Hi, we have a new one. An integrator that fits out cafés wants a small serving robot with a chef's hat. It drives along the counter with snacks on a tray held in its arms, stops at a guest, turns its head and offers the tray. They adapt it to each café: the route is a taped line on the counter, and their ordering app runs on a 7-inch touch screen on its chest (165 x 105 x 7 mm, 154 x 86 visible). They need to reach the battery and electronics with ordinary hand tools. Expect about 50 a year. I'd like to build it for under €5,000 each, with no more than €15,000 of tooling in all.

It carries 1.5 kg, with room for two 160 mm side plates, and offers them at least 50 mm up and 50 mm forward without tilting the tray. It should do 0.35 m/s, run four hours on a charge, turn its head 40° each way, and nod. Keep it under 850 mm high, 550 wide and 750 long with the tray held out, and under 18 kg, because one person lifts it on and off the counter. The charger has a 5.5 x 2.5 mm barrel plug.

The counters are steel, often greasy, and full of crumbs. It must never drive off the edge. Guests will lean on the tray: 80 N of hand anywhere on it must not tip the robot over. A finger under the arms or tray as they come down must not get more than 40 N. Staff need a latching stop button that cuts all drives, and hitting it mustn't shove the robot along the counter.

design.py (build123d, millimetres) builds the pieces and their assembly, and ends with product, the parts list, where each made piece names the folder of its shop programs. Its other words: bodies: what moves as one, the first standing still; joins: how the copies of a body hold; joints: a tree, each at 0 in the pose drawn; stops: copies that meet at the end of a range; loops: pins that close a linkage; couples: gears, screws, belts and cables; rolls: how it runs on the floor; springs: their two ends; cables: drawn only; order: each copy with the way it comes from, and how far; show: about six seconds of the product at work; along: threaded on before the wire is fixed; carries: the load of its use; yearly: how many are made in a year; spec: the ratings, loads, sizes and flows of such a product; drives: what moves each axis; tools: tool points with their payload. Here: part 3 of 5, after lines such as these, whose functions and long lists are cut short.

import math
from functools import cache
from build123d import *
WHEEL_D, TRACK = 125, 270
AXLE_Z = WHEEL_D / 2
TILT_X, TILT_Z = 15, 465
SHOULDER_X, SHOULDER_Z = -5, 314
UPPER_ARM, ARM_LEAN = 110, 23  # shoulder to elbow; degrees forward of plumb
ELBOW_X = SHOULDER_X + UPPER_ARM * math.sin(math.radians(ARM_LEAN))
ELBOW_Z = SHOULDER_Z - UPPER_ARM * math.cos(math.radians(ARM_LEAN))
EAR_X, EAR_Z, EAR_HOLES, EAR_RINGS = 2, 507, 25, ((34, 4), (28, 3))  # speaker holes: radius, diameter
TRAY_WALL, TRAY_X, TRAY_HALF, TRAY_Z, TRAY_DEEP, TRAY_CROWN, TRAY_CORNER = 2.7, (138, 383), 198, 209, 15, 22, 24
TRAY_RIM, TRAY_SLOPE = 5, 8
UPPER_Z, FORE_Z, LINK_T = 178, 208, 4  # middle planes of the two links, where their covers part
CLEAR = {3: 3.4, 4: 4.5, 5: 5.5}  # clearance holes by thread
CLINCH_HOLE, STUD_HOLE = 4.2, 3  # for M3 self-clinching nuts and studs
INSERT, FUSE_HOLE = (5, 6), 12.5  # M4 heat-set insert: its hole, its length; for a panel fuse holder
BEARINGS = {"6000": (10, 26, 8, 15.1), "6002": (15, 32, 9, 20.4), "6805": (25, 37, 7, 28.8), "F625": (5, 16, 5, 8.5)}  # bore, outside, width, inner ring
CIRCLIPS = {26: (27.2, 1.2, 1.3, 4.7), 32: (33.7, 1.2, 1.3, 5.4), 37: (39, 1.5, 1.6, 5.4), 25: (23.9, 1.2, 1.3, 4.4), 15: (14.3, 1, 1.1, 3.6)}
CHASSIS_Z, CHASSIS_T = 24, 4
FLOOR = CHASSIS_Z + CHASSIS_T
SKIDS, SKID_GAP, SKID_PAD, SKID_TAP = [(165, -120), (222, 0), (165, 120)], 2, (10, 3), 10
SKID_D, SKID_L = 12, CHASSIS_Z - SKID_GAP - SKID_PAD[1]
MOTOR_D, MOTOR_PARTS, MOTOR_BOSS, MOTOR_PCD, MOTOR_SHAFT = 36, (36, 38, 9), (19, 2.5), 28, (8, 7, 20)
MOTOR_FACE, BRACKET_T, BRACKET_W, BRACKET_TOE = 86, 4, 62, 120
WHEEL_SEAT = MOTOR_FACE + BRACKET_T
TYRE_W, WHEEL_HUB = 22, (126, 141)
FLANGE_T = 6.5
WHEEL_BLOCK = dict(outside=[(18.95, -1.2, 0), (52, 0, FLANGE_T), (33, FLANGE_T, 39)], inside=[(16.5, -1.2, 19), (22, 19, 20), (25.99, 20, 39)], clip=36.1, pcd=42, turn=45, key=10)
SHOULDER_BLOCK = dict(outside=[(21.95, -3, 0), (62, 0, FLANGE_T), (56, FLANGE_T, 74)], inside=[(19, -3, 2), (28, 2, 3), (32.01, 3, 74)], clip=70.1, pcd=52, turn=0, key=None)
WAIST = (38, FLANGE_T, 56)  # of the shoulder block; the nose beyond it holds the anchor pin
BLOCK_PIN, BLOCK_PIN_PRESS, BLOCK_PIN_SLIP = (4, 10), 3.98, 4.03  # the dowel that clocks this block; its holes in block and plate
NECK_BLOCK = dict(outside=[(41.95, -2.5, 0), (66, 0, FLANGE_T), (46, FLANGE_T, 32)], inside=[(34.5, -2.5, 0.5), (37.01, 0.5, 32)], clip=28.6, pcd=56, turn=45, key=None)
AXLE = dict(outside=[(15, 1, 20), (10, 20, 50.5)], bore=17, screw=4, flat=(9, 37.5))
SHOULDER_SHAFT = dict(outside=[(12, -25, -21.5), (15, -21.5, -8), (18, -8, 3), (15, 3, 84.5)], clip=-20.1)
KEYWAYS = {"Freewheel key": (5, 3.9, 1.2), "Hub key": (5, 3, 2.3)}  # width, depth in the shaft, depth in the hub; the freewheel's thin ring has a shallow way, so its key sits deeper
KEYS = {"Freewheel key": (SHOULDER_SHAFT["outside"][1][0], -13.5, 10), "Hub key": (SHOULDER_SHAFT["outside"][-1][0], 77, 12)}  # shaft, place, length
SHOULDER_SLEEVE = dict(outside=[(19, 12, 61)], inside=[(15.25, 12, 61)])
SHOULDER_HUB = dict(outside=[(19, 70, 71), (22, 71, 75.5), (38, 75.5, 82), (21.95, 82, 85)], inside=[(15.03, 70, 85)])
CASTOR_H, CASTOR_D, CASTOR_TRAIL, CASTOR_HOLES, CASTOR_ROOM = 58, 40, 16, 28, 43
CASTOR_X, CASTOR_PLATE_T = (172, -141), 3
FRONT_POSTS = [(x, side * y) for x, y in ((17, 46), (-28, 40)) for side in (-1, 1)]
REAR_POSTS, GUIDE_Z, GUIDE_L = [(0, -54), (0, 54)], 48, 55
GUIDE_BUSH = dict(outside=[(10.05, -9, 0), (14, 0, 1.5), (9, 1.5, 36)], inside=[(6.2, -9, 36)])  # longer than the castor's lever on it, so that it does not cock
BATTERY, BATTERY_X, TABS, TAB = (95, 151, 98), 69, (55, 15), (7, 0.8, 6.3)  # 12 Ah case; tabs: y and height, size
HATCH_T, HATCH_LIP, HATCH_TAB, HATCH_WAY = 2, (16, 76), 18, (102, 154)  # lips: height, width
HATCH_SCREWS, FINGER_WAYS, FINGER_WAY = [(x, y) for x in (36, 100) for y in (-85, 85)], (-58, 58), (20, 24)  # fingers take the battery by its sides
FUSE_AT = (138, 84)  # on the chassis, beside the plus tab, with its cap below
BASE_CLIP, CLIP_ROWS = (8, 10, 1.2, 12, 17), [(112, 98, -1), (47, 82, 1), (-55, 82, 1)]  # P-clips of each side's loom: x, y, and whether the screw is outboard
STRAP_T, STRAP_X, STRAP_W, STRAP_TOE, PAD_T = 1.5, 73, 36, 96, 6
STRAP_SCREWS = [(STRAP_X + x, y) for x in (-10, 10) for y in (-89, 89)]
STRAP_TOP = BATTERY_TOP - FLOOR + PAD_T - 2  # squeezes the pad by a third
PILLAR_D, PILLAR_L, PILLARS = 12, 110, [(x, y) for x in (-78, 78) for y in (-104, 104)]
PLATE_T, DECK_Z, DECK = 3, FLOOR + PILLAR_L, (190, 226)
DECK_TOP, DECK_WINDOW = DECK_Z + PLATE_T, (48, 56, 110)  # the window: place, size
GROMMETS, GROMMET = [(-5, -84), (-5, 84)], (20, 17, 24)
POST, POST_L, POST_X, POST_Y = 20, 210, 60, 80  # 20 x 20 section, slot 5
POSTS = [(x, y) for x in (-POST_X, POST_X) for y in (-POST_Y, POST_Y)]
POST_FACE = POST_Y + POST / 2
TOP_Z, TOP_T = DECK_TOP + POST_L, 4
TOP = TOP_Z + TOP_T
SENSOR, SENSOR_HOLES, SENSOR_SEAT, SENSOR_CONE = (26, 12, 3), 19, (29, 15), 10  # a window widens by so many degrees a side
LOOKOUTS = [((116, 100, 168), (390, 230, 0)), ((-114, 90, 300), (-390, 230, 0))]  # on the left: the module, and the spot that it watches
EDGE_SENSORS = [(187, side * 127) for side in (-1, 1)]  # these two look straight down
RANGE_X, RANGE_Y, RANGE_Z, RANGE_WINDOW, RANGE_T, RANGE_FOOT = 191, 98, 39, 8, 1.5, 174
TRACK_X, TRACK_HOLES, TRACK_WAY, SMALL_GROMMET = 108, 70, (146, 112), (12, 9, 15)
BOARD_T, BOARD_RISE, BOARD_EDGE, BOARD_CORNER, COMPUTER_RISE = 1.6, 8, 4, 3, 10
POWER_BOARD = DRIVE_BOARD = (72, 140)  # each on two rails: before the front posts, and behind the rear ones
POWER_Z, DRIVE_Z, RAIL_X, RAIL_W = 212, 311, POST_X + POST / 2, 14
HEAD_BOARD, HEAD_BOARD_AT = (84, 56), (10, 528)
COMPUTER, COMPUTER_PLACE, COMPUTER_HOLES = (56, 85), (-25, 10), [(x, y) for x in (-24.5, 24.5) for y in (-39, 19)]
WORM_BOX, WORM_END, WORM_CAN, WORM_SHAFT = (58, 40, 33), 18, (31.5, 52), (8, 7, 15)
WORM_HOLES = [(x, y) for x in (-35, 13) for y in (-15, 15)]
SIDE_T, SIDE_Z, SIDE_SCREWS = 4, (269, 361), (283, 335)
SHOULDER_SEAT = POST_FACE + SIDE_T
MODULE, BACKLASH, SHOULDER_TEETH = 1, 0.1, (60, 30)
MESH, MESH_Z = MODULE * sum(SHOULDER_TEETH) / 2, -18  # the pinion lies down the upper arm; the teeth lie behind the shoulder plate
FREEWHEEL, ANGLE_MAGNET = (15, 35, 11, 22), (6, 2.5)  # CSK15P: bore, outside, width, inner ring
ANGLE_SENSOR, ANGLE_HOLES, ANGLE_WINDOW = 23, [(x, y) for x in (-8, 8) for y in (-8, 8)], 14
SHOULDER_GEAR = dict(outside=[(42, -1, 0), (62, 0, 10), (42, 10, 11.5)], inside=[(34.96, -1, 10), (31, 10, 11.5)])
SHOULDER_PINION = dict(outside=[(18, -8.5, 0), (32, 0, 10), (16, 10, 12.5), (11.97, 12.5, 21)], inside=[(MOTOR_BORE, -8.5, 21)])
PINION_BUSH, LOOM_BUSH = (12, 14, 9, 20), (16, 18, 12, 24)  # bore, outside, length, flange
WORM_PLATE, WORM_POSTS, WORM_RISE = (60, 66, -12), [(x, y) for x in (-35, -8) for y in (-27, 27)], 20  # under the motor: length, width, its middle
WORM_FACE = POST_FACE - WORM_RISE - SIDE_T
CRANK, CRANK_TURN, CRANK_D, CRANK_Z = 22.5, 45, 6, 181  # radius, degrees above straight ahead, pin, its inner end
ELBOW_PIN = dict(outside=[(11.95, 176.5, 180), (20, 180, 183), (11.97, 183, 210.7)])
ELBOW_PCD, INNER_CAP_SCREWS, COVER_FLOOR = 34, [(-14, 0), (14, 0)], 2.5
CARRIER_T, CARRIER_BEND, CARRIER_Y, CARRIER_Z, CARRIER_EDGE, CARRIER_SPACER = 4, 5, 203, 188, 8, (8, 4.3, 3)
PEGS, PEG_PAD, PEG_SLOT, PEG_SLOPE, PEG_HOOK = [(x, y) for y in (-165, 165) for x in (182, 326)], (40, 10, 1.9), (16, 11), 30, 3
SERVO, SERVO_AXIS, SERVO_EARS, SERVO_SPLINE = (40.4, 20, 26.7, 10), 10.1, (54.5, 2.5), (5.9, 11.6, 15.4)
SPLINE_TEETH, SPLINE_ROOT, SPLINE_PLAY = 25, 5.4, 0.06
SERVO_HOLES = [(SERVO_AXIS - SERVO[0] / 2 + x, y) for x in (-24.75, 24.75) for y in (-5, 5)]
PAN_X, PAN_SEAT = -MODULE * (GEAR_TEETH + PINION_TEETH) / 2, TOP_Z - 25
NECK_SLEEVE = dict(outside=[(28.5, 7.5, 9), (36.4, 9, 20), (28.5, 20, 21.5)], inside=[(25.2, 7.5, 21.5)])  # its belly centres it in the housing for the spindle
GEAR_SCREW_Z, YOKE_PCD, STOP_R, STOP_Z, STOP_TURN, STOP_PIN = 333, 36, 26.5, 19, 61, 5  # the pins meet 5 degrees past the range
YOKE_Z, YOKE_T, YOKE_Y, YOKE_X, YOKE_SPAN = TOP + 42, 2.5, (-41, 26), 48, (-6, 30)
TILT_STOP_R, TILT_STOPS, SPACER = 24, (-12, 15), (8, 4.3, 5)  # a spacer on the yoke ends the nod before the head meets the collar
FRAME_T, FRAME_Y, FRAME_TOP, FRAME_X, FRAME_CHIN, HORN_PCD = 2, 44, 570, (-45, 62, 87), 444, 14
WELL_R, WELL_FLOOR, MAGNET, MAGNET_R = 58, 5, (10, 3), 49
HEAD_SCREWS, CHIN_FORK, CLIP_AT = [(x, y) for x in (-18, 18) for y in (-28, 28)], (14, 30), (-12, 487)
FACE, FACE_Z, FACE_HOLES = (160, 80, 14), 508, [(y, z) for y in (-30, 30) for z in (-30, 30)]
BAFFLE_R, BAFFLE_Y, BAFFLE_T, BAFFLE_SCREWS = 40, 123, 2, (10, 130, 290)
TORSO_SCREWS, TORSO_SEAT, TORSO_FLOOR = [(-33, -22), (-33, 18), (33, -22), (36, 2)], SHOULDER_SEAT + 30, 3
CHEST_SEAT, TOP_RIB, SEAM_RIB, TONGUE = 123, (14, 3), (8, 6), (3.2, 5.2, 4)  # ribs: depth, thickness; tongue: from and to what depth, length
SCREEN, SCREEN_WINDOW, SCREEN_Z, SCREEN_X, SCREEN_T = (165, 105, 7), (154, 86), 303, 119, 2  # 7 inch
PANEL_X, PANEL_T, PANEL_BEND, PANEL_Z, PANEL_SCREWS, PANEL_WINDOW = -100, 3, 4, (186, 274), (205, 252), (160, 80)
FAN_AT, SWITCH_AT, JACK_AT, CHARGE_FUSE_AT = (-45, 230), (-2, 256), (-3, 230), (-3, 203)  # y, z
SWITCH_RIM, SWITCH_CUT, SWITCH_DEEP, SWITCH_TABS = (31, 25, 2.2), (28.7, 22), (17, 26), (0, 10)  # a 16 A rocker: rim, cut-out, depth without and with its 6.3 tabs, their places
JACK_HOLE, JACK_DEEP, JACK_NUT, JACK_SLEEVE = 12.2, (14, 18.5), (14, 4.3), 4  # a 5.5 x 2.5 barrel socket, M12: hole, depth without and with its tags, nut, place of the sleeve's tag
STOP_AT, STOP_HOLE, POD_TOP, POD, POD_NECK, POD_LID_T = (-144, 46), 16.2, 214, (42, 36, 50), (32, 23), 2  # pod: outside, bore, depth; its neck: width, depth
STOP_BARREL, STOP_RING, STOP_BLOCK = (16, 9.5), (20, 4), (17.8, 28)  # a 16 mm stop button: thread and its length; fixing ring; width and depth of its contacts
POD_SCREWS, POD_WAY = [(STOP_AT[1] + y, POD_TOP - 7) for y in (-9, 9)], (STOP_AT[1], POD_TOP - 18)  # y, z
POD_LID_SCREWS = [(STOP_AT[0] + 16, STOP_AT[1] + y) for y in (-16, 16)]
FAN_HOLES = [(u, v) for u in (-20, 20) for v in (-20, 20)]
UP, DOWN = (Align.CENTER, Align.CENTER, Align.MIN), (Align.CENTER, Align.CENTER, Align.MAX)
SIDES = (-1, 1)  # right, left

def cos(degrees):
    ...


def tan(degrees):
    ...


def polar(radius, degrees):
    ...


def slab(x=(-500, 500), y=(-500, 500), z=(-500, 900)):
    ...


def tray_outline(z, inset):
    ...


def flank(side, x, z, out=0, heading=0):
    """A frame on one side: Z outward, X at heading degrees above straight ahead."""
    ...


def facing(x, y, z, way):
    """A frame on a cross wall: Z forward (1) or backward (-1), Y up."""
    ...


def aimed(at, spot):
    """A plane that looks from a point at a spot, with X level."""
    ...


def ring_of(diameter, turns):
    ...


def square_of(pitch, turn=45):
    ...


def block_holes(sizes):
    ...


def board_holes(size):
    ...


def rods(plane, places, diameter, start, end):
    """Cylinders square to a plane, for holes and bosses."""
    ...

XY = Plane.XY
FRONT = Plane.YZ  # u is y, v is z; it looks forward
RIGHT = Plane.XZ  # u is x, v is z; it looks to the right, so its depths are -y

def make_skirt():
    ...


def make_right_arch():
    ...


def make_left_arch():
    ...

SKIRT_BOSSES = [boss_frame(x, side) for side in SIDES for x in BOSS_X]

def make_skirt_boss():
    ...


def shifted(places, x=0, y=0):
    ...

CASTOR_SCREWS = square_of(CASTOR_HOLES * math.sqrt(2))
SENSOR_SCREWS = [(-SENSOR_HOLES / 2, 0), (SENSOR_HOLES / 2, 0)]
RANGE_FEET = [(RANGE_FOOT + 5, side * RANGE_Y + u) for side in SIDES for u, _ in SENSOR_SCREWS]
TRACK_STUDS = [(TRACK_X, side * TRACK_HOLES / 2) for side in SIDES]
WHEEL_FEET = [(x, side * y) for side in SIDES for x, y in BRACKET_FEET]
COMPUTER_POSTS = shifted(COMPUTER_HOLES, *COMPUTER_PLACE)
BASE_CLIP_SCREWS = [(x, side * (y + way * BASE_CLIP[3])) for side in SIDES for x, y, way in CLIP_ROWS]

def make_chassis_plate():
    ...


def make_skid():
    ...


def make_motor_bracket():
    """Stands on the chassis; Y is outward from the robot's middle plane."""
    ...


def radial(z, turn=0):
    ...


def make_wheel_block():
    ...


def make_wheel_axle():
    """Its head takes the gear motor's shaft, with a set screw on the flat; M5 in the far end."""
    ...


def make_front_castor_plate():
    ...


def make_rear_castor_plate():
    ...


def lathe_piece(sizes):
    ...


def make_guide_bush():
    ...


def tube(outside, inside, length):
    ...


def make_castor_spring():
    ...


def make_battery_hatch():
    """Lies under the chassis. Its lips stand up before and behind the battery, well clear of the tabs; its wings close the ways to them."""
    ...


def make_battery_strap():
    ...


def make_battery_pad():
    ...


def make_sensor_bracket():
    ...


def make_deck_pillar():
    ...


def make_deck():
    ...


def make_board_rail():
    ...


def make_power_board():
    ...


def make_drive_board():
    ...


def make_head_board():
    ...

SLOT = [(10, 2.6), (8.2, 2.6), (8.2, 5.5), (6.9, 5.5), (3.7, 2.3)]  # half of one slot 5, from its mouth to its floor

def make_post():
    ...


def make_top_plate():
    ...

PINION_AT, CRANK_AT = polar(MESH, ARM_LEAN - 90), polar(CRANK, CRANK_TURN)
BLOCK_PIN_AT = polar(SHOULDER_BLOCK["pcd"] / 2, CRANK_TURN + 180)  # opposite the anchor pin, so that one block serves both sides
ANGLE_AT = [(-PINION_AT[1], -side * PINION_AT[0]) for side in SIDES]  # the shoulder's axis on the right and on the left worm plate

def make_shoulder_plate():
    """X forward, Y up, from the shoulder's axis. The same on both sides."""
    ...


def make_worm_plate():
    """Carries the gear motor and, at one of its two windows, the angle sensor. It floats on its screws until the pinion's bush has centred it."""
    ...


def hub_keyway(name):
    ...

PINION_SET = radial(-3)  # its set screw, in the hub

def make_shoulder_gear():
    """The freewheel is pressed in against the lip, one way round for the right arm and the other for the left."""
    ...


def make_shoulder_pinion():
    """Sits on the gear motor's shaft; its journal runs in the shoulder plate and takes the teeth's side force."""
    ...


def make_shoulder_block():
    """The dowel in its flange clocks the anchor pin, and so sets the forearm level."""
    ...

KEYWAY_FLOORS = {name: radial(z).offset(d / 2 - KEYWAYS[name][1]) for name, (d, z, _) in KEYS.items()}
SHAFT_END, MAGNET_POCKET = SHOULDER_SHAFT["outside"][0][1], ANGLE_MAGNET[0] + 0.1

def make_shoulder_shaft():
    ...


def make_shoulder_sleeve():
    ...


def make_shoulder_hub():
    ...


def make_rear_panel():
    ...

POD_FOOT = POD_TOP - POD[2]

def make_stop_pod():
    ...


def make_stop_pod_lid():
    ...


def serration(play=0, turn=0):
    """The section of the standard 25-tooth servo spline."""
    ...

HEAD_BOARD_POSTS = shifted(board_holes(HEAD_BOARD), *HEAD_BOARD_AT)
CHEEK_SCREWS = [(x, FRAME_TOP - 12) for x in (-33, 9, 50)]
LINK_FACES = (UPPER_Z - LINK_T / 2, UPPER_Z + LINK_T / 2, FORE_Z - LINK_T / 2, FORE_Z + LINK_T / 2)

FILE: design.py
@cache
def tray_hollow(more=0):
    """What the tray holds, and the sheet's underside when more is its wall."""
    lean = TRAY_SLOPE / TRAY_DEEP
    side = more * math.hypot(1, lean)
    low, high = TRAY_Z - TRAY_DEEP + TRAY_WALL - more, TRAY_Z + 4
    with BuildPart() as hollow:
        loft([tray_outline(z, TRAY_RIM + 2 + (TRAY_Z - z) * lean - side) for z in (low, high)], ruled=True)
        fillet(hollow.edges().group_by(Axis.Z)[0], 3.5 + more)
    return hollow.part


def make_tray():
    with BuildPart() as tray:
        extrude(tray_outline(TRAY_Z - TRAY_WALL, 0), TRAY_WALL, (0, 0, 1))
        add(tray_hollow(TRAY_WALL) & slab(z=(0, TRAY_Z - 1)))
        add(tray_hollow(), mode=Mode.SUBTRACT)
    return tray.part


def make_tray_peg():
    """Its pad lies on the carrier, amid the slot."""
    long, wide, thick = PEG_PAD
    edge, run, deep = PEG_SLOT[0] / 2 - 0.4, 1 / tan(PEG_SLOPE), CARRIER_T + PEG_HOOK
    tip = -PEG_SLOT[0] / 2 - PEG_HOOK
    with BuildPart() as peg:
        Box(long, wide, thick, align=UP)
        with BuildSketch(RIGHT):
            Polygon((edge, 0), (CARRIER_T * run - edge, 0), (tip, (tip + edge) / run - CARRIER_T), (tip, -deep), (edge - deep * run, -deep), align=None)
        extrude(amount=wide / 2, both=True)
    return peg.part


# ================================================================ bought parts
PITCH = {2.5: 0.45, 3: 0.5, 4: 0.7, 5: 0.8, 12: 1, 16: 1}
HEADS = {"ISO7380": {2.5: (4.7, 1.4), 3: (5.7, 1.65), 4: (7.6, 2.2), 5: (9.5, 2.75)}, "ISO4762": {4: (7, 4), 5: (8.5, 5)}, "TAPPING": {2.9: (5.5, 2.4)}}
NUTS = {3: (5.5, 2.4), 4: (7, 3.2), 5: (8, 4.7), 12: (18, 6)}  # across flats, height
ACROSS = {2.5: 5, 3: 5.5, 4: 7, 5: 8}  # hexagon standoffs
SCREWS = {
    "Motor screw": ("ISO10642", 3, 8), "Axle set screw": ("ISO4026", 4, 4), "Wheel block screw": ("ISO4762", 4, 12), "Wheel screw": ("ISO7380", 5, 10),
    "Bracket screw": ("ISO7380", 4, 8), "Castor screw": ("ISO7380", 4, 10), "Castor plate screw": ("ISO7380", 4, 8), "Castor post screw": ("ISO7380", 4, 10),
    "Guide post screw": ("ISO7380", 5, 12), "Strap screw": ("ISO7380", 4, 6), "Hatch screw": ("ISO7380", 4, 6), "Edge sensor screw": ("ISO7380", 3, 8),
    "Range sensor screw": ("ISO7380", 3, 8), "Sensor bracket screw": ("ISO7380", 3, 6), "Board screw": ("ISO7380", 3, 6), "Computer screw": ("ISO7380", 2.5, 6),
    "Pillar screw": ("ISO7380", 5, 12), "Post screw": ("ISO7380", 5, 12), "Skirt screw": ("ISO7380", 4, 10), "Worm motor screw": ("ISO10642", 4, 8),
    "Angle sensor screw": ("ISO7380", 3, 6), "Pinion set screw": ("ISO4026", 5, 6), "Worm plate screw": ("ISO7380", 4, 10),
    "Skid screw": ("ISO7380", 4, 12), "Base clip screw": ("ISO7380", 4, 6), "Pod screw": ("ISO7380", 4, 8), "Pod lid screw": ("TAPPING", 2.9, 9.5),
    "Shoulder block screw": ("ISO7380", 4, 10), "Hub screw": ("ISO7380", 5, 10), "Shoulder plate screw": ("ISO7380", 4, 10),
    "Rear panel screw": ("ISO7380", 4, 8), "Rail screw": ("ISO7380", 4, 8), "Fan screw": ("ISO7380", 4, 20), "Neck housing screw": ("ISO4762", 4, 12), "Gear screw": ("ISO7380", 3, 8),
    "Servo post screw": ("ISO7380", 4, 8), "Servo screw": ("ISO7380", 4, 10), "Pinion screw": ("ISO7380", 3, 8), "Bezel screw": ("TAPPING", 2.9, 9.5),
    "Screen bracket screw": ("ISO7380", 4, 6), "Torso screw": ("ISO7380", 4, 8), "Collar screw": ("ISO7380", 4, 8), "Yoke screw": ("ISO7380", 4, 10),
    "Neck cover screw": ("TAPPING", 2.9, 9.5), "Horn screw": ("ISO7380", 3, 5), "Horn centre screw": ("ISO7380", 3, 6), "Tilt stop screw": ("ISO7380", 4, 12),
    "Display screw": ("ISO7380", 3, 8), "Cheek screw": ("ISO7380", 3, 6), "Clip screw": ("ISO7380", 4, 10), "Head screw": ("ISO7380", 3, 10), "Baffle screw": ("TAPPING", 2.9, 9.5),
    "Arm screw": ("ISO7380", 4, 10), "Shoulder cover screw": ("ISO7380", 3, 8), "Arm cover screw": ("TAPPING", 2.9, 13), "Elbow bolt": ("ISO7380", 4, 12),
    "Elbow pin screw": ("ISO7380", 5, 10), "Inner cap screw": ("ISO7380", 4, 8), "Outer cap screw": ("ISO7380", 4, 16), "Carrier screw": ("ISO10642", 4, 12),
    "Handle screw": ("ISO7380", 5, 20), "Recess screw": ("ISO7380", 4, 6), "Chest screw": ("ISO7380", 4, 8), "Sensor screw": ("TAPPING", 2.9, 9.5),
    "Wedge screw": ("TAPPING", 2.9, 9.5), "Tilt pivot": ("ISO4762", 5, 16)}
# Thread, length, stud (0: female at both ends).
STANDOFFS = {"Castor post": (4, CASTOR_H - FLOOR, 0), "Guide post": (5, GUIDE_Z - FLOOR, 0), "Board standoff": (3, BOARD_RISE, 6),
             "Computer standoff": (2.5, COMPUTER_RISE, 6), "Torso standoff": (4, TORSO_SEAT - SHOULDER_SEAT, 8), "Servo post": (4, TOP_Z - PAN_SEAT, 0),
             "Worm plate post": (4, WORM_RISE, 8), "Chest standoff": (4, CHEST_SEAT - RAIL_X - PLATE_T, 8)}
DOWELS = {"Pan stop pin": (STOP_PIN, 10), "Spindle pin": (STOP_PIN, 30), "Anchor pin": (CRANK_D, 40), "Crank pin": (CRANK_D, 28), "Block pin": BLOCK_PIN}
WASHER, PIVOT_WASHER, HUB_WASHER = (9, 4.3, 0.8), (9, 5.3, 1), (18, 5.5, 2)
SHOULDER_SCREWS = {"Guide pin": (6, GUIDE_L, 5, 9.5, 10, 4.5)}  # shoulder, its length, thread, its length, head, its height


def hexagon(across, start, end):
    return Solid.extrude(Face(Wire.make_polygon([(*polar(across / 2 / cos(30), turn), start) for turn in range(0, 360, 60)])), (0, 0, end - start))


def stack(*steps, bore=0):
    """Cylinders (diameter, from, to) on one axis."""
    with BuildPart() as part:
        for diameter, start, end in steps:
            add(rods(XY, [(0, 0)], diameter, start, end))
        if bore:
            add(rods(XY, [(0, 0)], bore, -200, 200), mode=Mode.SUBTRACT)
    return part.part


@cache
def make_screw(standard, d, length):
    shank = [(0, -length), (0.39 * d, -length), (d / 2, 0.11 * d - length)]
    if standard == "ISO4026":
        top, head = 0, [(d / 2, 0)]
    elif standard == "ISO10642":
        top, head = 0, [(d / 2, -0.62 * d), (1.12 * d, 0)]
    else:
        wide, top = HEADS[standard][d]
        head = [(d / 2, 0), (wide / 2, 0)] + ([(wide / 2, top - 0.4), (wide / 2 - 0.4, top)] if standard == "ISO4762" else [(wide / 2, 0.15 * top), (0.42 * wide, 0.6 * top), (0.26 * wide, top)])
    with BuildPart() as screw:
        with BuildSketch(RIGHT):
            Polygon(*shank, *head, (0, top), align=None)
        revolve(axis=Axis.Z)
        add(hexagon(0.6 * d if top else 0.5 * d, top - 0.4 * d, top), mode=Mode.SUBTRACT)
    return screw.part


def screw(name):
    return make_screw(*SCREWS[name])


@cache
def make_nut(d):
    across, high = NUTS[d]
    return hexagon(across, 0, high) - rods(XY, [(0, 0)], d, 0, high)


def make_lock_nut():
    return make_nut(5) + stack((7.5, NUTS[5][1], 6.2), bore=5)


@cache
def make_clinch_nut():
    return stack((CLINCH_HOLE, -0.9, 0), (6.3, 0, 1.5), bore=3)


@cache
def make_standoff(name):
    d, length, stud = STANDOFFS[name]
    with BuildPart() as standoff:
        add(hexagon(ACROSS[d], 0, length))
        for thread in standoff_threads(name):
            add(rods(XY, [(0, 0)], d, *sorted((thread["from"][2], thread["to"][2]))), mode=Mode.ADD if thread["male"] else Mode.SUBTRACT)
    return standoff.part


def thread(d, start, end, at=(0, 0), male=False):
    return {"male": male, "d": d, "pitch": PITCH[d], "from": [*at, start], "to": [*at, end]}


def standoff_threads(name):
    d, length, stud = STANDOFFS[name]
    deep = min(2 * d, length - 2)
    return [thread(d, length, length - deep), thread(d, 0, -stud, male=True) if stud else thread(d, 0, deep)]


@cache
def make_dowel(name):
    d, length = DOWELS[name]
    with BuildPart() as dowel:
        Cylinder(d / 2, length, align=UP)
        chamfer(dowel.edges().filter_by(GeomType.CIRCLE), d / 10)
    return dowel.part


@cache
def make_shoulder_screw(name):
    d, length, m, tail, head, high = SHOULDER_SCREWS[name]
    return stack((m, -tail, 0), (d, 0, length), (head, length, length + high)) - hexagon(d / 2, length + high - 2, length + high)


@cache
def make_outer_ring(name):
    _, outside, width, inner = BEARINGS[name]
    steps = [(outside, 0, width - 1), (outside + 2, width - 1, width)] if name[0] == "F" else [(outside, 0, width)]
    return lathe_piece(dict(outside=steps, inside=[(inner + 0.6, 0, width)]))


@cache
def make_inner_ring(name):
    bore, _, width, inner = BEARINGS[name]
    return lathe_piece(dict(outside=[(inner, 0, width)], inside=[(bore, 0, width)]))


def make_freewheel_outer():
    _, outside, width, inner = FREEWHEEL
    return lathe_piece(dict(outside=[(outside, 0, width)], inside=[(inner + 0.6, 0, width)]))


def make_freewheel_inner():
    bore, _, width, inner = FREEWHEEL
    return lathe_piece(dict(outside=[(inner, 0, width)], inside=[(bore, 0, width)])) - hub_keyway("Freewheel key")


@cache
def make_circlip(size):
    groove, thick, _, lug = CIRCLIPS[size]
    way, floor, ring = (1 if groove < size else -1), groove / 2, min(2.8, lug / 2 + 0.6)
    with BuildPart() as clip:
        with BuildSketch():
            Circle(max(floor, floor + way * lug))
            Circle(min(floor, floor + way * lug), mode=Mode.SUBTRACT)
            with Locations((0, -floor)):
                Rectangle(13, 14, mode=Mode.INTERSECT)  # lugs
            add(Face(Wire.make_circle(max(floor, floor + way * ring)), [Wire.make_circle(min(floor, floor + way * ring))]))
            with Locations((0, -floor)):
                Rectangle(min(5, size / 5), 14, mode=Mode.SUBTRACT)
        extrude(amount=thick)
    return clip.part


def flatted_shaft(sizes, inside, flat):
    d, across, length = sizes
    return stack((d, -inside, length)) - slab(x=(across - d / 2, d), z=(length - flat, 99))


def make_wheel_motor():
    """Gearbox, motor and encoder cap; the mounting face is z = 0."""
    gears, can, cap = MOTOR_PARTS
    with BuildPart() as motor:
        add(stack((MOTOR_BOSS[0] - 0.05, 0, MOTOR_BOSS[1]), (MOTOR_D, -gears, 0), (MOTOR_D - 1, -gears - can, -gears), (MOTOR_D - 3, -gears - can - cap, -gears - can)))
        add(slab((-MOTOR_D / 2 - 3, 0), (-6, 6), (-gears - can - cap + 1, -gears - can - 1)))  # six-way socket
        add(rods(XY, [(0, 0)], MOTOR_SHAFT[0] + 0.1, -10, 5) + rods(XY, square_of(MOTOR_PCD, 0), 3, -6, 0), mode=Mode.SUBTRACT)
    return motor.part


TYRE_Z, RIM_D = TRACK / 2 - WHEEL_SEAT, 105


def make_drive_wheel():
    start, end = (y - WHEEL_SEAT for y in WHEEL_HUB)
    inner, outer = TYRE_Z - TYRE_W / 2, TYRE_Z + TYRE_W / 2
    across, flat = AXLE["flat"]
    bore = AXLE["outside"][-1][0]
    with BuildPart() as wheel:
        with BuildSketch(RIGHT):
            Polygon((0, start), (7.5, start), (7.5, start + 4), (13, start + 4), (13, TYRE_Z - 2), (RIM_D / 2 - 4, TYRE_Z - 2), (RIM_D / 2 - 3, inner), (RIM_D / 2, inner),
                    (RIM_D / 2, outer), (RIM_D / 2 - 3, outer), (RIM_D / 2 - 4, TYRE_Z + 2), (13, TYRE_Z + 2), (12, end), (0, end), align=None)
        revolve(axis=Axis.Z)
        add(rods(XY, ring_of(62, range(0, 360, 60)), 22, inner, outer), mode=Mode.SUBTRACT)
        add(rods(XY, [(0, 0)], bore + 0.05, 0, 99)[0] - slab(x=(across - bore / 2 + 0.03, 20), z=(flat + 0.5, 99)), mode=Mode.SUBTRACT)
    return wheel.part


def make_tyre():
    with BuildPart() as tyre:
        add(stack((WHEEL_D, TYRE_Z - TYRE_W / 2, TYRE_Z + TYRE_W / 2), bore=RIM_D))
        fillet(tyre.edges().filter_by(GeomType.CIRCLE).sort_by(SortBy.RADIUS)[-2:], 5)
    return tyre.part

CASTOR_AXLE = Plane((-CASTOR_TRAIL, 0, CASTOR_D / 2 - CASTOR_H), (1, 0, 0), (0, -1, 0))


def make_castor_mount():
    with BuildPart() as mount:
        with BuildSketch():
            RectangleRounded(38, 38, 4)
            with Locations(CASTOR_SCREWS):
                Circle(CLEAR[4] / 2, mode=Mode.SUBTRACT)
        extrude(amount=-2)
        add(stack((27.4, -9, 0), (7, -27, 0)))
    return mount.part


def make_castor_hood():
    with BuildPart() as hood:
        with BuildSketch(CASTOR_AXLE):
            Circle(CASTOR_D / 2 + 3)
            Rectangle(120, 120, rotation=-35, align=(Align.CENTER, Align.MAX), mode=Mode.SUBTRACT)
        extrude(amount=19.5, both=True)
        add(stack((17, -29.2, -9.2)))
        add(rods(CASTOR_AXLE, [(0, 0)], 24, -7, 7))
        add(rods(CASTOR_AXLE, [(0, 0)], CASTOR_D + 2, 7, 21) + rods(CASTOR_AXLE, [(0, 0)], CASTOR_D + 2, -21, -7), mode=Mode.SUBTRACT)
        add(rods(CASTOR_AXLE, [(0, 0)], 6.2, -16, 16), mode=Mode.SUBTRACT)
        add(stack((7.2, -27.2, 0)), mode=Mode.SUBTRACT)
    return hood.part


def make_castor_wheels():
    with BuildPart() as wheels:
        add(rods(XY, [(0, 0)], CASTOR_D, 7.3, 20) + rods(XY, [(0, 0)], CASTOR_D, -20, -7.3))
        fillet(wheels.edges().filter_by(GeomType.CIRCLE), 1.5)
        add(stack((6, -16, 16)))
    return wheels.part


def make_battery():
    with BuildPart() as battery:
        Box(*BATTERY, align=UP)
        fillet(battery.edges(), 3)
        with Locations([((BATTERY[0] + TAB[0]) / 2, side * TABS[0], TABS[1]) for side in SIDES]):
            Box(*TAB)
    return battery.part


def make_skid_pad():
    d, high = SKID_PAD
    return Solid.make_cone(0.42 * d, d / 2, high, XY.offset(-high))


def make_angle_sensor():
    """Its chip stands on +Z, its socket behind."""
    with BuildPart() as sensor:
        with BuildSketch():
            RectangleRounded(ANGLE_SENSOR, ANGLE_SENSOR, 3)
            with Locations(ANGLE_HOLES):
                Circle(1.6, mode=Mode.SUBTRACT)
        extrude(amount=-BOARD_T)
        Box(5, 4, 1.7, align=UP)
        Box(8, 4.5, BOARD_T + 6, align=DOWN)
    return sensor.part


def make_sensor():
    """A small optical sensor module: lens on +Z, lead behind."""
    with BuildPart() as sensor:
        with BuildSketch():
            RectangleRounded(*SENSOR[:2], 2)
            with Locations(SENSOR_SCREWS):
                Circle(1.6, mode=Mode.SUBTRACT)
        extrude(amount=SENSOR[2])
        add(stack((5, -3, 0), (6, SENSOR[2], SENSOR[2] + 1.5)))
    return sensor.part


def make_track_sensor():
    with BuildPart() as bar:
        Box(14, TRACK_HOLES + 20, SENSOR[2], align=DOWN)
        with Locations([(0, y, -SENSOR[2]) for y in range(-24, 25, 12)]):
            Box(10, 6, 5, align=DOWN)
        with Locations((0, TRACK_HOLES / 2 + 7, -SENSOR[2])):
            Box(12, 5, 4, align=DOWN)  # socket
        add(rods(XY, shifted(TRACK_STUDS, -TRACK_X), 3.2, -10, 0), mode=Mode.SUBTRACT)
    return bar.part


def make_computer():
    with BuildPart() as computer:
        with BuildSketch():
            RectangleRounded(*COMPUTER, 3)
            with Locations(COMPUTER_HOLES):
                Circle(1.35, mode=Mode.SUBTRACT)
        extrude(amount=BOARD_T)
        for x, y, size in ((-19, 35, (14, 17, 16)), (-1, 35, (14, 17, 16)), (18, 33, (16, 21, 13.5)), (-24.5, -10, (5, 50, 8.5)), (0, -12, (15, 15, 8)), (25, -29, (7, 9, 3.2)), (25, -10, (7, 15, 6))):
            with Locations((x, y, BOARD_T)):  # USB, network, header, heat sink, supply, screen
                Box(*size, align=UP)
    return computer.part


def make_grommet(sizes, panel):
    hole, bore, flange = sizes
    with BuildPart() as bushing:
        with BuildSketch(RIGHT):
            Polygon((bore / 2, panel + 1.5), (flange / 2, panel + 1.5), (flange / 2, panel), (hole / 2 - 0.15, panel), (hole / 2 - 0.15, -0.2),
                    (hole / 2 + 0.5, -0.2), (hole / 2 - 0.5, -5), (bore / 2, -5), align=None)
        revolve(axis=Axis.Z)
        with Locations((0, 0, panel)), PolarLocations(hole / 2, 4):  # slits between its snap fingers
            Box(6, 2, 10, align=DOWN, mode=Mode.SUBTRACT)
    return bushing.part


def make_slot_nut():
    """Z = 0 lies under the slot's lips."""
    with BuildPart() as nut:
        with BuildSketch(FRONT.offset(-4)):
            half = [(2.4, 0.8), (2.4, 0), (4, 0), (4, -2.4), (2.7, -3.7)]
            Polygon(*half, *[(-u, v) for u, v in half[::-1]], align=None)
        extrude(amount=11.5, dir=(1, 0, 0))
        with Locations((5.9, 0, -3.5)):  # the sprung ball that keeps it in place
            Sphere(1)
        add(stack((4, -5, 1)), mode=Mode.SUBTRACT)
    return nut.part


def make_cable_clip(sizes):
    """The cable runs along Y over the origin; the screw stands at +X."""
    d, wide, t, hole, end = sizes
    with BuildPart() as clip:
        with BuildSketch(RIGHT):
            Rectangle(end, 2 * t, align=Align.MIN)
            with Locations((0, d / 2 + t)):
                Circle(d / 2 + t)
                Circle(d / 2, mode=Mode.SUBTRACT)
        extrude(amount=wide / 2, both=True)
        add(rods(XY, [(hole, 0)], 4.4, 0, 2 * t), mode=Mode.SUBTRACT)
    return clip.part


def make_worm_motor():
    """The mounting face is z = 0; the motor lies at -X."""
    long, wide, high = WORM_BOX
    with BuildPart() as motor:
        with BuildSketch():
            with Locations((WORM_END - long / 2, 0)):
                RectangleRounded(long, wide, 3)
        extrude(amount=-high)
        add(stack((13, 0, 1)))
        add(rods(FRONT, [(0, -high / 2)], WORM_CAN[0], WORM_END - long - WORM_CAN[1], WORM_END - long))
        add(rods(FRONT, [(0, -high / 2)], 12, WORM_END - long - WORM_CAN[1] - 6, WORM_END - long))  # socket
        add(rods(XY, [(0, 0)], WORM_SHAFT[0] + 0.1, -high, 1) + rods(XY, WORM_HOLES, 4, -6, 0), mode=Mode.SUBTRACT)
    return motor.part


def make_flanged_bush(sizes):
    """The flange bears on z = 0."""
    bore, outside, length, flange = sizes
    return stack((flange, 0, 1), (outside, 1 - length, 0), bore=bore)


def make_key(name):
    long, wide = KEYS[name][2], KEYWAYS[name][0]
    with BuildPart() as key:
        with BuildSketch():
            SlotOverall(long, wide)
        extrude(amount=wide)
    return key.part


def make_servo_case():
    long, wide, down, up = SERVO
    with BuildPart() as case:
        with BuildSketch(XY.offset(-down)):
            with Locations((SERVO_AXIS - long / 2, 0)):
                RectangleRounded(long, wide, 1)
        extrude(amount=down + up)
        with BuildSketch():
            with Locations((SERVO_AXIS - long / 2, 0)):
                RectangleRounded(SERVO_EARS[0], wide, 1.6)
            with Locations(SERVO_HOLES):
                Circle(2.2, mode=Mode.SUBTRACT)
        extrude(amount=SERVO_EARS[1])
        add(stack((13, up, SERVO_SPLINE[1])))
        add(stack((SERVO_SPLINE[0] + 0.1, SERVO_SPLINE[1] - 2, 20)), mode=Mode.SUBTRACT)
    return case.part


def make_servo_output():
    d, collar, top = SERVO_SPLINE
    with BuildPart() as output:
        add(stack((d, collar - 2, collar)))
        with BuildSketch(XY.offset(collar)):
            Polygon(*serration(), align=None)
        extrude(amount=top - collar)
        add(stack((3, top - 4.8, top)), mode=Mode.SUBTRACT)
    return output.part


HORN_FACE = FRAME_Y - YOKE_Y[1]


def make_servo_horn():
    _, collar, top = SERVO_SPLINE
    with BuildPart() as horn:
        add(stack((9, collar + 0.4, top), (20, top, HORN_FACE), bore=3.2))
        with BuildSketch():
            Polygon(*serration(SPLINE_PLAY), align=None)
        extrude(amount=top, mode=Mode.SUBTRACT)
        add(rods(XY, square_of(HORN_PCD), 3, top, HORN_FACE), mode=Mode.SUBTRACT)
    return horn.part


def make_screen():
    with BuildPart() as screen:
        Box(*SCREEN, align=UP)
        with Locations((0, -5, 0)):
            Box(110, 56, 8, align=DOWN)  # its driver board
    return screen.part


def make_face_display():
    with BuildPart() as display:
        Box(*FACE, align=UP)
        Box(18, 8, 7, align=DOWN)  # socket
        add(rods(XY, FACE_HOLES, 3, 0, 8), mode=Mode.SUBTRACT)
    return display.part


def make_speaker():
    with BuildPart() as speaker:
        with BuildSketch(RIGHT):
            Polygon((22, 0), (25, 0), (25, -2), (19.5, -8), (12.5, -8), (12.5, -16), (0, -16), (0, -4), (7, -6), (22, -1), align=None)
        revolve(axis=Axis.Z)
    return speaker.part


def make_fan_frame():
    with BuildPart() as frame:
        with BuildSketch():
            RectangleRounded(50, 50, 4)
            Circle(23.6, mode=Mode.SUBTRACT)
            with Locations(FAN_HOLES):
                Circle(2.15, mode=Mode.SUBTRACT)
        extrude(amount=10)
        with BuildSketch():
            Circle(12.5)
            with PolarLocations(18, 3):
                Rectangle(13, 3.8)
        extrude(amount=2)
    return frame.part


def make_fan_rotor():
    with BuildPart() as rotor:
        add(stack((25, 2, 9.5)))
        for turn in range(7):
            with Locations(Rot(0, 0, turn * 360 / 7) * Pos(17, 0, 6) * Rot(35, 0, 0)):
                Box(10.6, 10, 0.8)
    return rotor.part


def make_stop_body():
    d, long = STOP_BARREL
    return stack((20, 0, 5), (d, -long, 0), (12, -long - 2, -long), (13, -long - 4, -long - 2))  # the latch for the contacts is drawn as a bead


def make_stop_head():
    with BuildPart() as head:
        add(stack((13, 5, 13), (30, 13, 27)))
        fillet(head.edges().sort_by(Axis.Z)[-1], 7)
    return head.part


def make_stop_contacts():
    """They clip on to the barrel's end, once its ring is tight."""
    (wide, deep), top = STOP_BLOCK, STOP_BARREL[1]
    with BuildPart() as contacts:
        with Locations((0, 0, -top)):
            Box(20, 20, 6, align=DOWN)
            Box(wide, wide, deep - top, align=DOWN)
        with Locations((0, 0, -deep)), GridLocations(0, 13, 1, 2):
            Box(2.8, 0.5, 6, align=DOWN)  # solder tabs
        add(make_stop_body(), mode=Mode.SUBTRACT)
    return contacts.part


def make_switch():
    (long, wide), (body, tabs), top = SWITCH_CUT, SWITCH_DEEP, SWITCH_RIM[2]
    end = long / 2 - 0.25
    with BuildPart() as switch:
        Box(*SWITCH_RIM, align=UP)
        Box(2 * end, wide - 0.3, body, align=DOWN)
        with Locations([(x, 0, 0) for x in SWITCH_TABS]):
            Box(0.8, 6.3, tabs, align=DOWN)
        with BuildSketch(RIGHT):
            Polygon((-13, top), (13, top), (13, 6), (0, 3), (-13, 3), align=None)  # rocker
        extrude(amount=wide / 2 - 1, both=True)
        with BuildSketch(RIGHT):
            for side in SIDES:  # snap wings
                Polygon((side * (end - 0.1), -PANEL_T), (side * (end + 0.8), -PANEL_T), (side * (end - 0.1), -11), align=None)
        extrude(amount=5, both=True)
    return switch.part


def make_charge_socket():
    neck, tags = JACK_DEEP
    return stack((13.8, 0, 2), (12, -neck, 0), (2 * JACK_SLEEVE + 1, -tags, -neck)) - stack((6.3, -8, 2), bore=2.5)


def make_socket_nut():
    across, high = JACK_NUT
    return hexagon(across, 0, high) - rods(XY, [(0, 0)], 12, 0, high)


def make_fuse_holder():
    return stack((15.5, 0, 3), (12, 3, 9), (12, -12, 0), (10, -34, -12))


def make_magnet(sizes):
    return stack((sizes[0], 0, sizes[1]))


def make_insert():
    return stack((INSERT[0], -INSERT[1], 0), bore=4)


# ================================================================ where things stand
FLIP, HALF_TURN = Rot(180, 0, 0), Rot(0, 0, 180)


def on(frame, places, z=0, flip=False):
    """Frames at places on a plane of a frame; flipped ones look the other way."""
    return [frame * Pos(u, v, z) * (FLIP if flip else Pos()) for u, v in places]


def both(frames, places, z=0, flip=False):
    return [at for frame in frames for at in on(frame, places, z, flip)]


def plates(x, z, start, thickness, heading=0):
    """Frames for a flat piece on each side; the left one is turned over."""
    return [flank(-1, x, z, out, heading) for out in (start, -start - thickness)]


WORLD, AXIS = Location(), [(0, 0)]
WHEELS = [flank(side, 0, AXLE_Z, WHEEL_SEAT) for side in SIDES]
CASTORS = [Pos(x, 0, CASTOR_H) for x in CASTOR_X]
GUIDES = shifted(REAR_POSTS, CASTOR_X[1])
GUIDE_FLANGE, GUIDE_HEAD, GUIDE_WASHER = CASTOR_H + CASTOR_PLATE_T, GUIDE_Z + GUIDE_L, 1.6
SPRING_Z = GUIDE_FLANGE + GUIDE_BUSH["outside"][1][2]
EDGES = [at * Rot(0, 0, 90) for at in on(WORLD, EDGE_SENSORS, FLOOR + SENSOR[2], True)]
HATCH_Z = CHASSIS_Z - HATCH_T
FUSE = Pos(*FUSE_AT, CHASSIS_Z) * FLIP
BASE_CLIPS = [Pos(x, side * y, FLOOR) * Rot(0, 0, side * way * 90) for side in SIDES for x, y, way in CLIP_ROWS]
RANGES = [facing(RANGE_X, side * RANGE_Y, RANGE_Z, 1) for side in SIDES]
EYES = [Location(aimed((x, side * y, z), (u, side * v, 0))) for side in SIDES for (x, y, z), (u, v, _) in LOOKOUTS]
RAILS = [facing(way * RAIL_X, 0, z + u, way) for way, z in ((1, POWER_Z), (-1, DRIVE_Z)) for u, _ in board_holes(POWER_BOARD)[::2]]
BOARD_X = RAIL_X + PLATE_T + BOARD_RISE
BOARDS = [facing(BOARD_X, 0, POWER_Z, 1) * Rot(0, 0, -90), facing(-BOARD_X, 0, DRIVE_Z, -1) * Rot(0, 0, 90), flank(1, *HEAD_BOARD_AT, FRAME_Y + FRAME_T + BOARD_RISE)]
BOARD_POSTS = [at for board, size in zip(BOARDS, (POWER_BOARD, DRIVE_BOARD, HEAD_BOARD)) for at in on(board, board_holes(size))]
COMPUTER_AT = Pos(*COMPUTER_PLACE, DECK_TOP + COMPUTER_RISE)
SHOULDERS = [flank(side, SHOULDER_X, SHOULDER_Z, SHOULDER_SEAT) for side in SIDES]
WORM_X, WORM_Z = SHOULDER_X + PINION_AT[0], SHOULDER_Z + PINION_AT[1]
WORMS = [flank(side, WORM_X, WORM_Z, WORM_FACE, 90) for side in SIDES]
ARMS = [flank(side, SHOULDER_X, SHOULDER_Z, 0, ARM_LEAN - 90) for side in SIDES]
SHAFTS = [arm * Pos(0, 0, SHOULDER_SEAT) for arm in ARMS]
GEARS = [shaft * Pos(0, 0, MESH_Z) for shaft in SHAFTS]
FREEWHEELS = both(GEARS, AXIS, SHOULDER_GEAR["inside"][0][1])
ANGLE_SENSORS = [worm * Pos(*at) for worm, at in zip(WORMS, ANGLE_AT)]
PINIONS = [gear * Pos(MESH, 0, 0) * Rot(0, 0, 180 / SHOULDER_TEETH[1]) for gear in GEARS]  # a gap faces the gear's tooth
ELBOWS = [arm * Pos(UPPER_ARM, 0, 0) for arm in ARMS]
FOREARMS = [flank(side, ELBOW_X, ELBOW_Z) for side in SIDES]
QUARTERS = [Pos(), Rot(0, 0, -2 * CRANK_TURN)]  # on the left, block and hub are turned, so that their pins stand ahead and above too
ANCHOR, CRANK_PIN = shifted([(SHOULDER_X, SHOULDER_Z), (ELBOW_X, ELBOW_Z)], *CRANK_AT)
ANCHORS, CRANKS = ([flank(side, *at) for side in SIDES] for at in (ANCHOR, CRANK_PIN))
PIN_ENDS = (LINK_FACES[0], ELBOW_PIN["outside"][-1][2])
SIDE_NUTS = [flank(side, x, z, POST_FACE, 90) for side in SIDES for x in (-POST_X, POST_X) for z in SIDE_SCREWS]
PANEL_NUTS = [flank(side, -POST_X, z, POST_FACE, 90) for side in SIDES for z in PANEL_SCREWS]
RAIL_NUTS = [at * Rot(0, 0, 90) for at in both(RAILS, [(side * POST_Y, 0) for side in SIDES])]
TORSO_POSTS = [flank(side, SHOULDER_X + x, SHOULDER_Z + z) for side in SIDES for x, z in TORSO_SCREWS]
FAN, SWITCH, JACK, CHARGE_FUSE = (facing(PANEL_X, y, z, -1) for y, z in (FAN_AT, SWITCH_AT, JACK_AT, CHARGE_FUSE_AT))
STOP = Pos(*STOP_AT, POD_TOP)
SCREEN_AT = facing(SCREEN_X, 0, SCREEN_Z, 1)
NECK = Pos(0, 0, TOP)
NECK_BEARINGS = [NECK * Pos(0, 0, z) for z in (NECK_BLOCK["inside"][-1][1], NECK_SLEEVE["outside"][-1][2])]
WHEEL_BEARINGS = [wheel * Pos(0, 0, WHEEL_BLOCK["inside"][-1][1] + k * BEARINGS["6000"][2]) for wheel in WHEELS for k in (0, 1)]
SHOULDER_BEARINGS = [shaft * Pos(0, 0, z) for shaft in SHAFTS for z in (SHOULDER_BLOCK["inside"][-1][1], SHOULDER_SLEEVE["outside"][0][2])]
SERVOS = [Pos(PAN_X, 0, PAN_SEAT) * Rot(0, 0, 90), flank(1, TILT_X, TILT_Z, YOKE_Y[1], 90)]
PIVOT = flank(-1, TILT_X, TILT_Z, -YOKE_Y[0])
TILT_STOP = PIVOT * Pos(0, -TILT_STOP_R, 0)
LOOM_CLIP = flank(1, *CLIP_AT, FRAME_Y + FRAME_T, -90)
FACE_AT = facing(FRAME_X[2], 0, FACE_Z, 1)
SPEAKERS = [flank(side, EAR_X, EAR_Z, BAFFLE_Y - BAFFLE_T) for side in SIDES]
WELL = FRAME_TOP + WELL_FLOOR
FRAME_NUTS = (on(WORLD, HEAD_SCREWS, FRAME_TOP - FRAME_T, True) + on(Location(RIGHT), HEAD_BOARD_POSTS, -FRAME_Y)
              + on(Location(RIGHT), CHEEK_SCREWS, FRAME_Y - FRAME_T, True))
HUB_END = SHOULDER_HUB["outside"][-1][2]
COVER_SEAT = -LINK_T / 2 - COVER_FLOOR

if __name__ == "__main__":
    assembly = Compound(children=[
        Pos(0, 0, CHASSIS_Z) * make_chassis_plate(),  # Chassis plate-1
        *[at * make_skid() for at in on(WORLD, SKIDS, CHASSIS_Z)],  # Skid
        *[at * make_skid_pad() for at in on(WORLD, SKIDS, CHASSIS_Z - SKID_L)],  # Skid pad
        *[at * screw("Skid screw") for at in on(WORLD, SKIDS, FLOOR)],  # Skid screw
        *[at * make_cable_clip(BASE_CLIP) for at in BASE_CLIPS],  # Base clip
        *[at * screw("Base clip screw") for at in on(WORLD, BASE_CLIP_SCREWS, FLOOR + 2 * BASE_CLIP[2])],  # Base clip screw
        *[Pos(0, 0, FLOOR) * turn * make_motor_bracket() for turn in (HALF_TURN, WORLD)],  # Motor bracket
        *[at * make_wheel_motor() for at in both(WHEELS, AXIS, -BRACKET_T)],  # Wheel motor
        *[at * flatted_shaft(MOTOR_SHAFT, 10, 14) for at in both(WHEELS, AXIS, -BRACKET_T)],  # Wheel motor shaft
        *[at * screw("Motor screw") for at in both(WHEELS, square_of(MOTOR_PCD, 0))],  # Motor screw
        *[at * make_wheel_axle() for at in WHEELS],  # Wheel axle
        *[at * Location(radial(WHEEL_BLOCK["key"]).offset(7)) * screw("Axle set screw") for at in WHEELS],  # Axle set screw
        *[at * make_wheel_block() for at in WHEELS],  # Wheel block
        *[at * screw("Wheel block screw") for at in both(WHEELS, block_holes(WHEEL_BLOCK), FLANGE_T)],  # Wheel block screw
        *[at * make_outer_ring("6000") for at in WHEEL_BEARINGS],  # Wheel bearing outer ring
        *[at * make_inner_ring("6000") for at in WHEEL_BEARINGS],  # Wheel bearing inner ring
        *[at * make_circlip(26) for at in both(WHEELS, AXIS, WHEEL_BLOCK["clip"])],  # Wheel circlip
        *[at * make_drive_wheel() for at in WHEELS],  # Drive wheel
        *[at * make_tyre() for at in WHEELS],  # Tyre
        *[at * tube(15, 5.3, 1) for at in both(WHEELS, AXIS, WHEEL_HUB[1] - WHEEL_SEAT)],  # End washer
        *[at * screw("Wheel screw") for at in both(WHEELS, AXIS, WHEEL_HUB[1] - WHEEL_SEAT + 1)],  # Wheel screw
        *[at * screw("Bracket screw") for at in on(WORLD, WHEEL_FEET, CHASSIS_Z, True)],  # Bracket screw
        CASTORS[0] * make_front_castor_plate(),  # Front castor plate-1
        CASTORS[1] * make_rear_castor_plate(),  # Rear castor plate-1
        *[at * make_castor_mount() for at in CASTORS],  # Castor mount
        *[at * make_castor_hood() for at in CASTORS],  # Castor hood
        *[at * Location(CASTOR_AXLE) * make_castor_wheels() for at in CASTORS],  # Castor wheels
        *[at * screw("Castor screw") for at in both(CASTORS, CASTOR_SCREWS, CASTOR_PLATE_T)],  # Castor screw
        *[at * Rot(0, 0, 15) * make_nut(4) for at in both(CASTORS, CASTOR_SCREWS, -2, True)],  # Castor nut
        *[at * make_standoff("Castor post") for at in on(WORLD, shifted(FRONT_POSTS, CASTOR_X[0]), FLOOR)],  # Castor post
        *[at * screw("Castor post screw") for at in on(WORLD, shifted(FRONT_POSTS, CASTOR_X[0]), CHASSIS_Z, True)],  # Castor post screw
        *[at * screw("Castor plate screw") for at in on(CASTORS[0], FRONT_POSTS, CASTOR_PLATE_T)],  # Castor plate screw
        *[at * make_standoff("Guide post") for at in on(WORLD, GUIDES, FLOOR)],  # Guide post
        *[at * screw("Guide post screw") for at in on(WORLD, GUIDES, CHASSIS_Z, True)],  # Guide post screw
        *[at * make_guide_bush() for at in on(WORLD, GUIDES, GUIDE_FLANGE)],  # Guide bush
        *[at * make_castor_spring() for at in on(WORLD, GUIDES, SPRING_Z)],  # Castor spring
        *[at * tube(12, 6.4, GUIDE_WASHER) for at in on(WORLD, GUIDES, GUIDE_HEAD - GUIDE_WASHER)],  # Spring washer
        *[at * make_shoulder_screw("Guide pin") for at in on(WORLD, GUIDES, GUIDE_Z)],  # Guide pin
        Pos(STRAP_X, 0, FLOOR) * make_battery_strap(),  # Battery strap-1
        Pos(STRAP_X, 0, FLOOR + STRAP_TOP - PAD_T) * make_battery_pad(),  # Battery pad-1
        *[at * screw("Strap screw") for at in on(WORLD, STRAP_SCREWS, FLOOR + STRAP_T)],  # Strap screw
        Pos(BATTERY_X, 0, CHASSIS_Z) * make_battery(),  # Battery-1
        Pos(0, 0, HATCH_Z) * make_battery_hatch(),  # Battery hatch-1
        *[at * screw("Hatch screw") for at in on(WORLD, HATCH_SCREWS, HATCH_Z, True)],  # Hatch screw
        *[at * make_sensor() for at in EDGES],  # Edge sensor
        *[at * screw("Edge sensor screw") for at in both(EDGES, SENSOR_SCREWS, 0, True)],  # Edge sensor screw
        *[Pos(0, side * RANGE_Y, FLOOR) * make_sensor_bracket() for side in SIDES],  # Sensor bracket
        *[at * screw("Sensor bracket screw") for at in on(WORLD, RANGE_FEET, FLOOR + RANGE_T)],  # Sensor bracket screw
        *[at * make_sensor() for at in RANGES],  # Range sensor
        *[at * screw("Range sensor screw") for at in both(RANGES, SENSOR_SCREWS, SENSOR[2])],  # Range sensor screw
        *[at * make_clinch_nut() for at in both(RANGES, SENSOR_SCREWS, -RANGE_T, True)],  # Bracket nut
        *[at * stack((STUD_HOLE, 0, 8)) for at in on(WORLD, TRACK_STUDS, CHASSIS_Z, True)],  # Track sensor stud
        Pos(TRACK_X, 0, HATCH_Z) * make_track_sensor(),  # Track sensor-1
        *[at * make_nut(3) for at in on(WORLD, TRACK_STUDS, HATCH_Z - SENSOR[2], True)],  # Track sensor nut
        *[at * make_board_rail() for at in RAILS],  # Board rail
        *[at * make_standoff("Chest standoff") for at in both(RAIL_NUTS[:2], AXIS, PLATE_T)],  # Chest standoff
        *[at * screw("Rail screw") for at in both(RAIL_NUTS[2:], AXIS, PLATE_T)],  # Rail screw
        BOARDS[0] * make_power_board(),  # Power board-1
        BOARDS[1] * make_drive_board(),  # Drive board-1
        BOARDS[2] * make_head_board(),  # Head board-1
        *[at * make_standoff("Board standoff") for at in both(BOARD_POSTS, AXIS, -BOARD_RISE)],  # Board standoff
        *[at * screw("Board screw") for at in both(BOARD_POSTS, AXIS, BOARD_T)],  # Board screw
        *[at * make_deck_pillar() for at in on(WORLD, PILLARS, FLOOR)],  # Deck pillar
        *[at * screw("Pillar screw") for at in on(WORLD, PILLARS, CHASSIS_Z, True) + on(WORLD, PILLARS, DECK_TOP)],  # Pillar screw
        Pos(0, 0, DECK_Z) * make_deck(),  # Deck-1
        *[at * make_grommet(GROMMET, PLATE_T) for at in on(WORLD, GROMMETS, DECK_Z)],  # Grommet
        Pos(*TRACK_WAY, CHASSIS_Z) * make_grommet(SMALL_GROMMET, CHASSIS_T),  # Chassis grommet-1
        COMPUTER_AT * make_computer(),  # Computer-1
        *[at * make_standoff("Computer standoff") for at in on(WORLD, COMPUTER_POSTS, DECK_TOP)],  # Computer standoff
        *[at * screw("Computer screw") for at in on(COMPUTER_AT, COMPUTER_HOLES, BOARD_T)],  # Computer screw
        *[at * make_standoff("Torso standoff") for at in both(TORSO_POSTS, AXIS, SHOULDER_SEAT)],  # Torso standoff
        *[at * make_post() for at in on(WORLD, POSTS, DECK_TOP)],  # Post
        *[at * screw("Post screw") for at in on(WORLD, POSTS, DECK_Z, True) + on(WORLD, POSTS, TOP)],  # Post screw
        *[at * make_slot_nut() for at in both(PANEL_NUTS + SIDE_NUTS + RAIL_NUTS, AXIS, SLOT[1][0] - POST / 2)],  # Slot nut
        WORLD * make_skirt(),  # Skirt-1
        WORLD * make_right_arch(),  # Right arch-1
        WORLD * make_left_arch(),  # Left arch-1
        *[at * make_skirt_boss() for at in SKIRT_BOSSES],  # Skirt boss
        *[at * FLIP * make_insert() for at in SKIRT_BOSSES],  # Skirt insert
        *[at * screw("Skirt screw") for at in both(SKIRT_BOSSES, AXIS, -CHASSIS_T, True)],  # Skirt screw
        *[at * make_shoulder_plate() for at in plates(SHOULDER_X, SHOULDER_Z, POST_FACE, SIDE_T)],  # Shoulder plate
        *[at * tube(*WASHER) for at in both(SIDE_NUTS, AXIS, SIDE_T)],  # Shoulder plate washer
        *[at * screw("Shoulder plate screw") for at in both(SIDE_NUTS, AXIS, SIDE_T + WASHER[2])],  # Shoulder plate screw
        *[at * make_worm_motor() for at in WORMS],  # Shoulder motor
        *[at * flatted_shaft(WORM_SHAFT, WORM_BOX[2], 12) for at in both(PINIONS, AXIS, WORM_FACE - SHOULDER_SEAT - MESH_Z)],  # Shoulder motor shaft
        *[at * make_worm_plate() for at in WORMS],  # Worm plate
        *[at * make_standoff("Worm plate post") for at in both(WORMS, WORM_POSTS, SIDE_T + WORM_RISE, True)],  # Worm plate post
        *[at * screw("Worm plate screw") for at in both(WORMS, WORM_POSTS, 0, True)],  # Worm plate screw
        *[at * make_shoulder_pinion() for at in PINIONS],  # Shoulder pinion
        *[at * Location(PINION_SET.offset(SHOULDER_PINION["outside"][0][0] / 2)) * screw("Pinion set screw") for at in PINIONS],  # Pinion set screw
        *[at * make_flanged_bush(PINION_BUSH) for at in both(WORMS, AXIS, SIDE_T + WORM_RISE, True)],  # Pinion bush
        *[at * screw("Worm motor screw") for at in both(WORMS, WORM_HOLES, SIDE_T)],  # Worm motor screw
        *[at * make_shoulder_shaft() for at in SHAFTS],  # Shoulder shaft
        *[at * make_shoulder_gear() for at in GEARS],  # Shoulder gear
        *[at * make_freewheel_outer() for at in FREEWHEELS],  # Freewheel outer ring
        *[at * make_freewheel_inner() for at in FREEWHEELS],  # Freewheel inner ring
        *[at * Pos(0, 0, SHOULDER_SHAFT["clip"] + 0.1) * make_circlip(15) for at in SHAFTS],  # Freewheel circlip
        *[at * make_magnet(ANGLE_MAGNET) for at in both(SHAFTS, AXIS, SHAFT_END)],  # Angle magnet
        *[at * make_angle_sensor() for at in ANGLE_SENSORS],  # Angle sensor
        *[at * screw("Angle sensor screw") for at in both(ANGLE_SENSORS, ANGLE_HOLES, -BOARD_T, True)],  # Angle sensor screw
        *[at * turn * make_shoulder_block() for at, turn in zip(SHOULDERS, QUARTERS)],  # Shoulder block
        *[at * make_dowel("Anchor pin") for at in both(ANCHORS, AXIS, SHOULDER_SEAT + WAIST[2])],  # Anchor pin
        *[at * turn * Pos(*BLOCK_PIN_AT, FLANGE_T) * FLIP * make_dowel("Block pin") for at, turn in zip(SHOULDERS, QUARTERS)],  # Block pin
        *[at * screw("Shoulder block screw") for at in both(SHOULDERS, block_holes(SHOULDER_BLOCK), -SIDE_T, True)],  # Shoulder block screw
        *[at * make_outer_ring("6002") for at in SHOULDER_BEARINGS],  # Shoulder bearing outer ring
        *[at * make_inner_ring("6002") for at in SHOULDER_BEARINGS],  # Shoulder bearing inner ring
        *[at * make_shoulder_sleeve() for at in SHAFTS],  # Shoulder sleeve
        *[at * make_circlip(32) for at in both(SHOULDERS, AXIS, SHOULDER_BLOCK["clip"])],  # Shoulder circlip

        *[at * Location(KEYWAY_FLOORS["Freewheel key"]) * make_key("Freewheel key") for at in SHAFTS],  # Freewheel key
        *[at * Location(KEYWAY_FLOORS["Hub key"]) * make_key("Hub key") for at in SHAFTS],  # Hub key
        *[at * make_shoulder_hub() for at in SHAFTS],  # Shoulder hub
        *[at * tube(*HUB_WASHER) for at in both(SHAFTS, AXIS, HUB_END)],  # Hub washer
        *[at * screw("Hub screw") for at in both(SHAFTS, AXIS, HUB_END + HUB_WASHER[2])],  # Hub screw
        WORLD * make_rear_panel(),  # Rear panel-1
        *[at * screw("Rear panel screw") for at in both(PANEL_NUTS, AXIS, PANEL_T)],  # Rear panel screw
        FAN * Pos(0, 0, -PANEL_T) * FLIP * make_fan_frame(),  # Fan frame-1
        FAN * Pos(0, 0, -PANEL_T) * FLIP * make_fan_rotor(),  # Fan rotor-1
        *[at * screw("Fan screw") for at in on(FAN, FAN_HOLES)],  # Fan screw
        *[at * make_nut(4) for at in on(FAN, FAN_HOLES, -PANEL_T - 10, True)],  # Fan nut
        WORLD * make_stop_pod(),  # Stop pod-1
        *[at * make_insert() for at in on(Location(FRONT), POD_SCREWS, PANEL_X)],  # Pod insert
        *[at * screw("Pod screw") for at in on(Location(FRONT), POD_SCREWS, PANEL_X + PANEL_T)],  # Pod screw
        Pos(0, 0, POD_FOOT - POD_LID_T) * make_stop_pod_lid(),  # Stop pod lid-1
        *[at * screw("Pod lid screw") for at in on(WORLD, POD_LID_SCREWS, POD_FOOT - POD_LID_T, True)],  # Pod lid screw
        STOP * make_stop_body(),  # Stop button body-1
        STOP * make_stop_head(),  # Stop button head-1
        STOP * stack((STOP_RING[0], -PANEL_T - STOP_RING[1], -PANEL_T), bore=STOP_BARREL[0]),  # Stop button nut-1
        STOP * make_stop_contacts(),  # Stop contacts-1
        SWITCH * make_switch(),  # Main switch-1
        JACK * make_charge_socket(),  # Charge socket-1
        JACK * Pos(0, 0, -PANEL_T) * FLIP * make_socket_nut(),  # Socket nut-1
        FUSE * make_fuse_holder(),  # Fuse holder-1
        CHARGE_FUSE * make_fuse_holder(),  # Charge fuse holder-1
        *[at * Pos(0, 0, -t) * FLIP * make_nut(12) for at, t in ((FUSE, CHASSIS_T), (CHARGE_FUSE, PANEL_T))],  # Fuse holder nut
        Pos(0, 0, TOP_Z) * make_top_plate(),  # Top plate-1
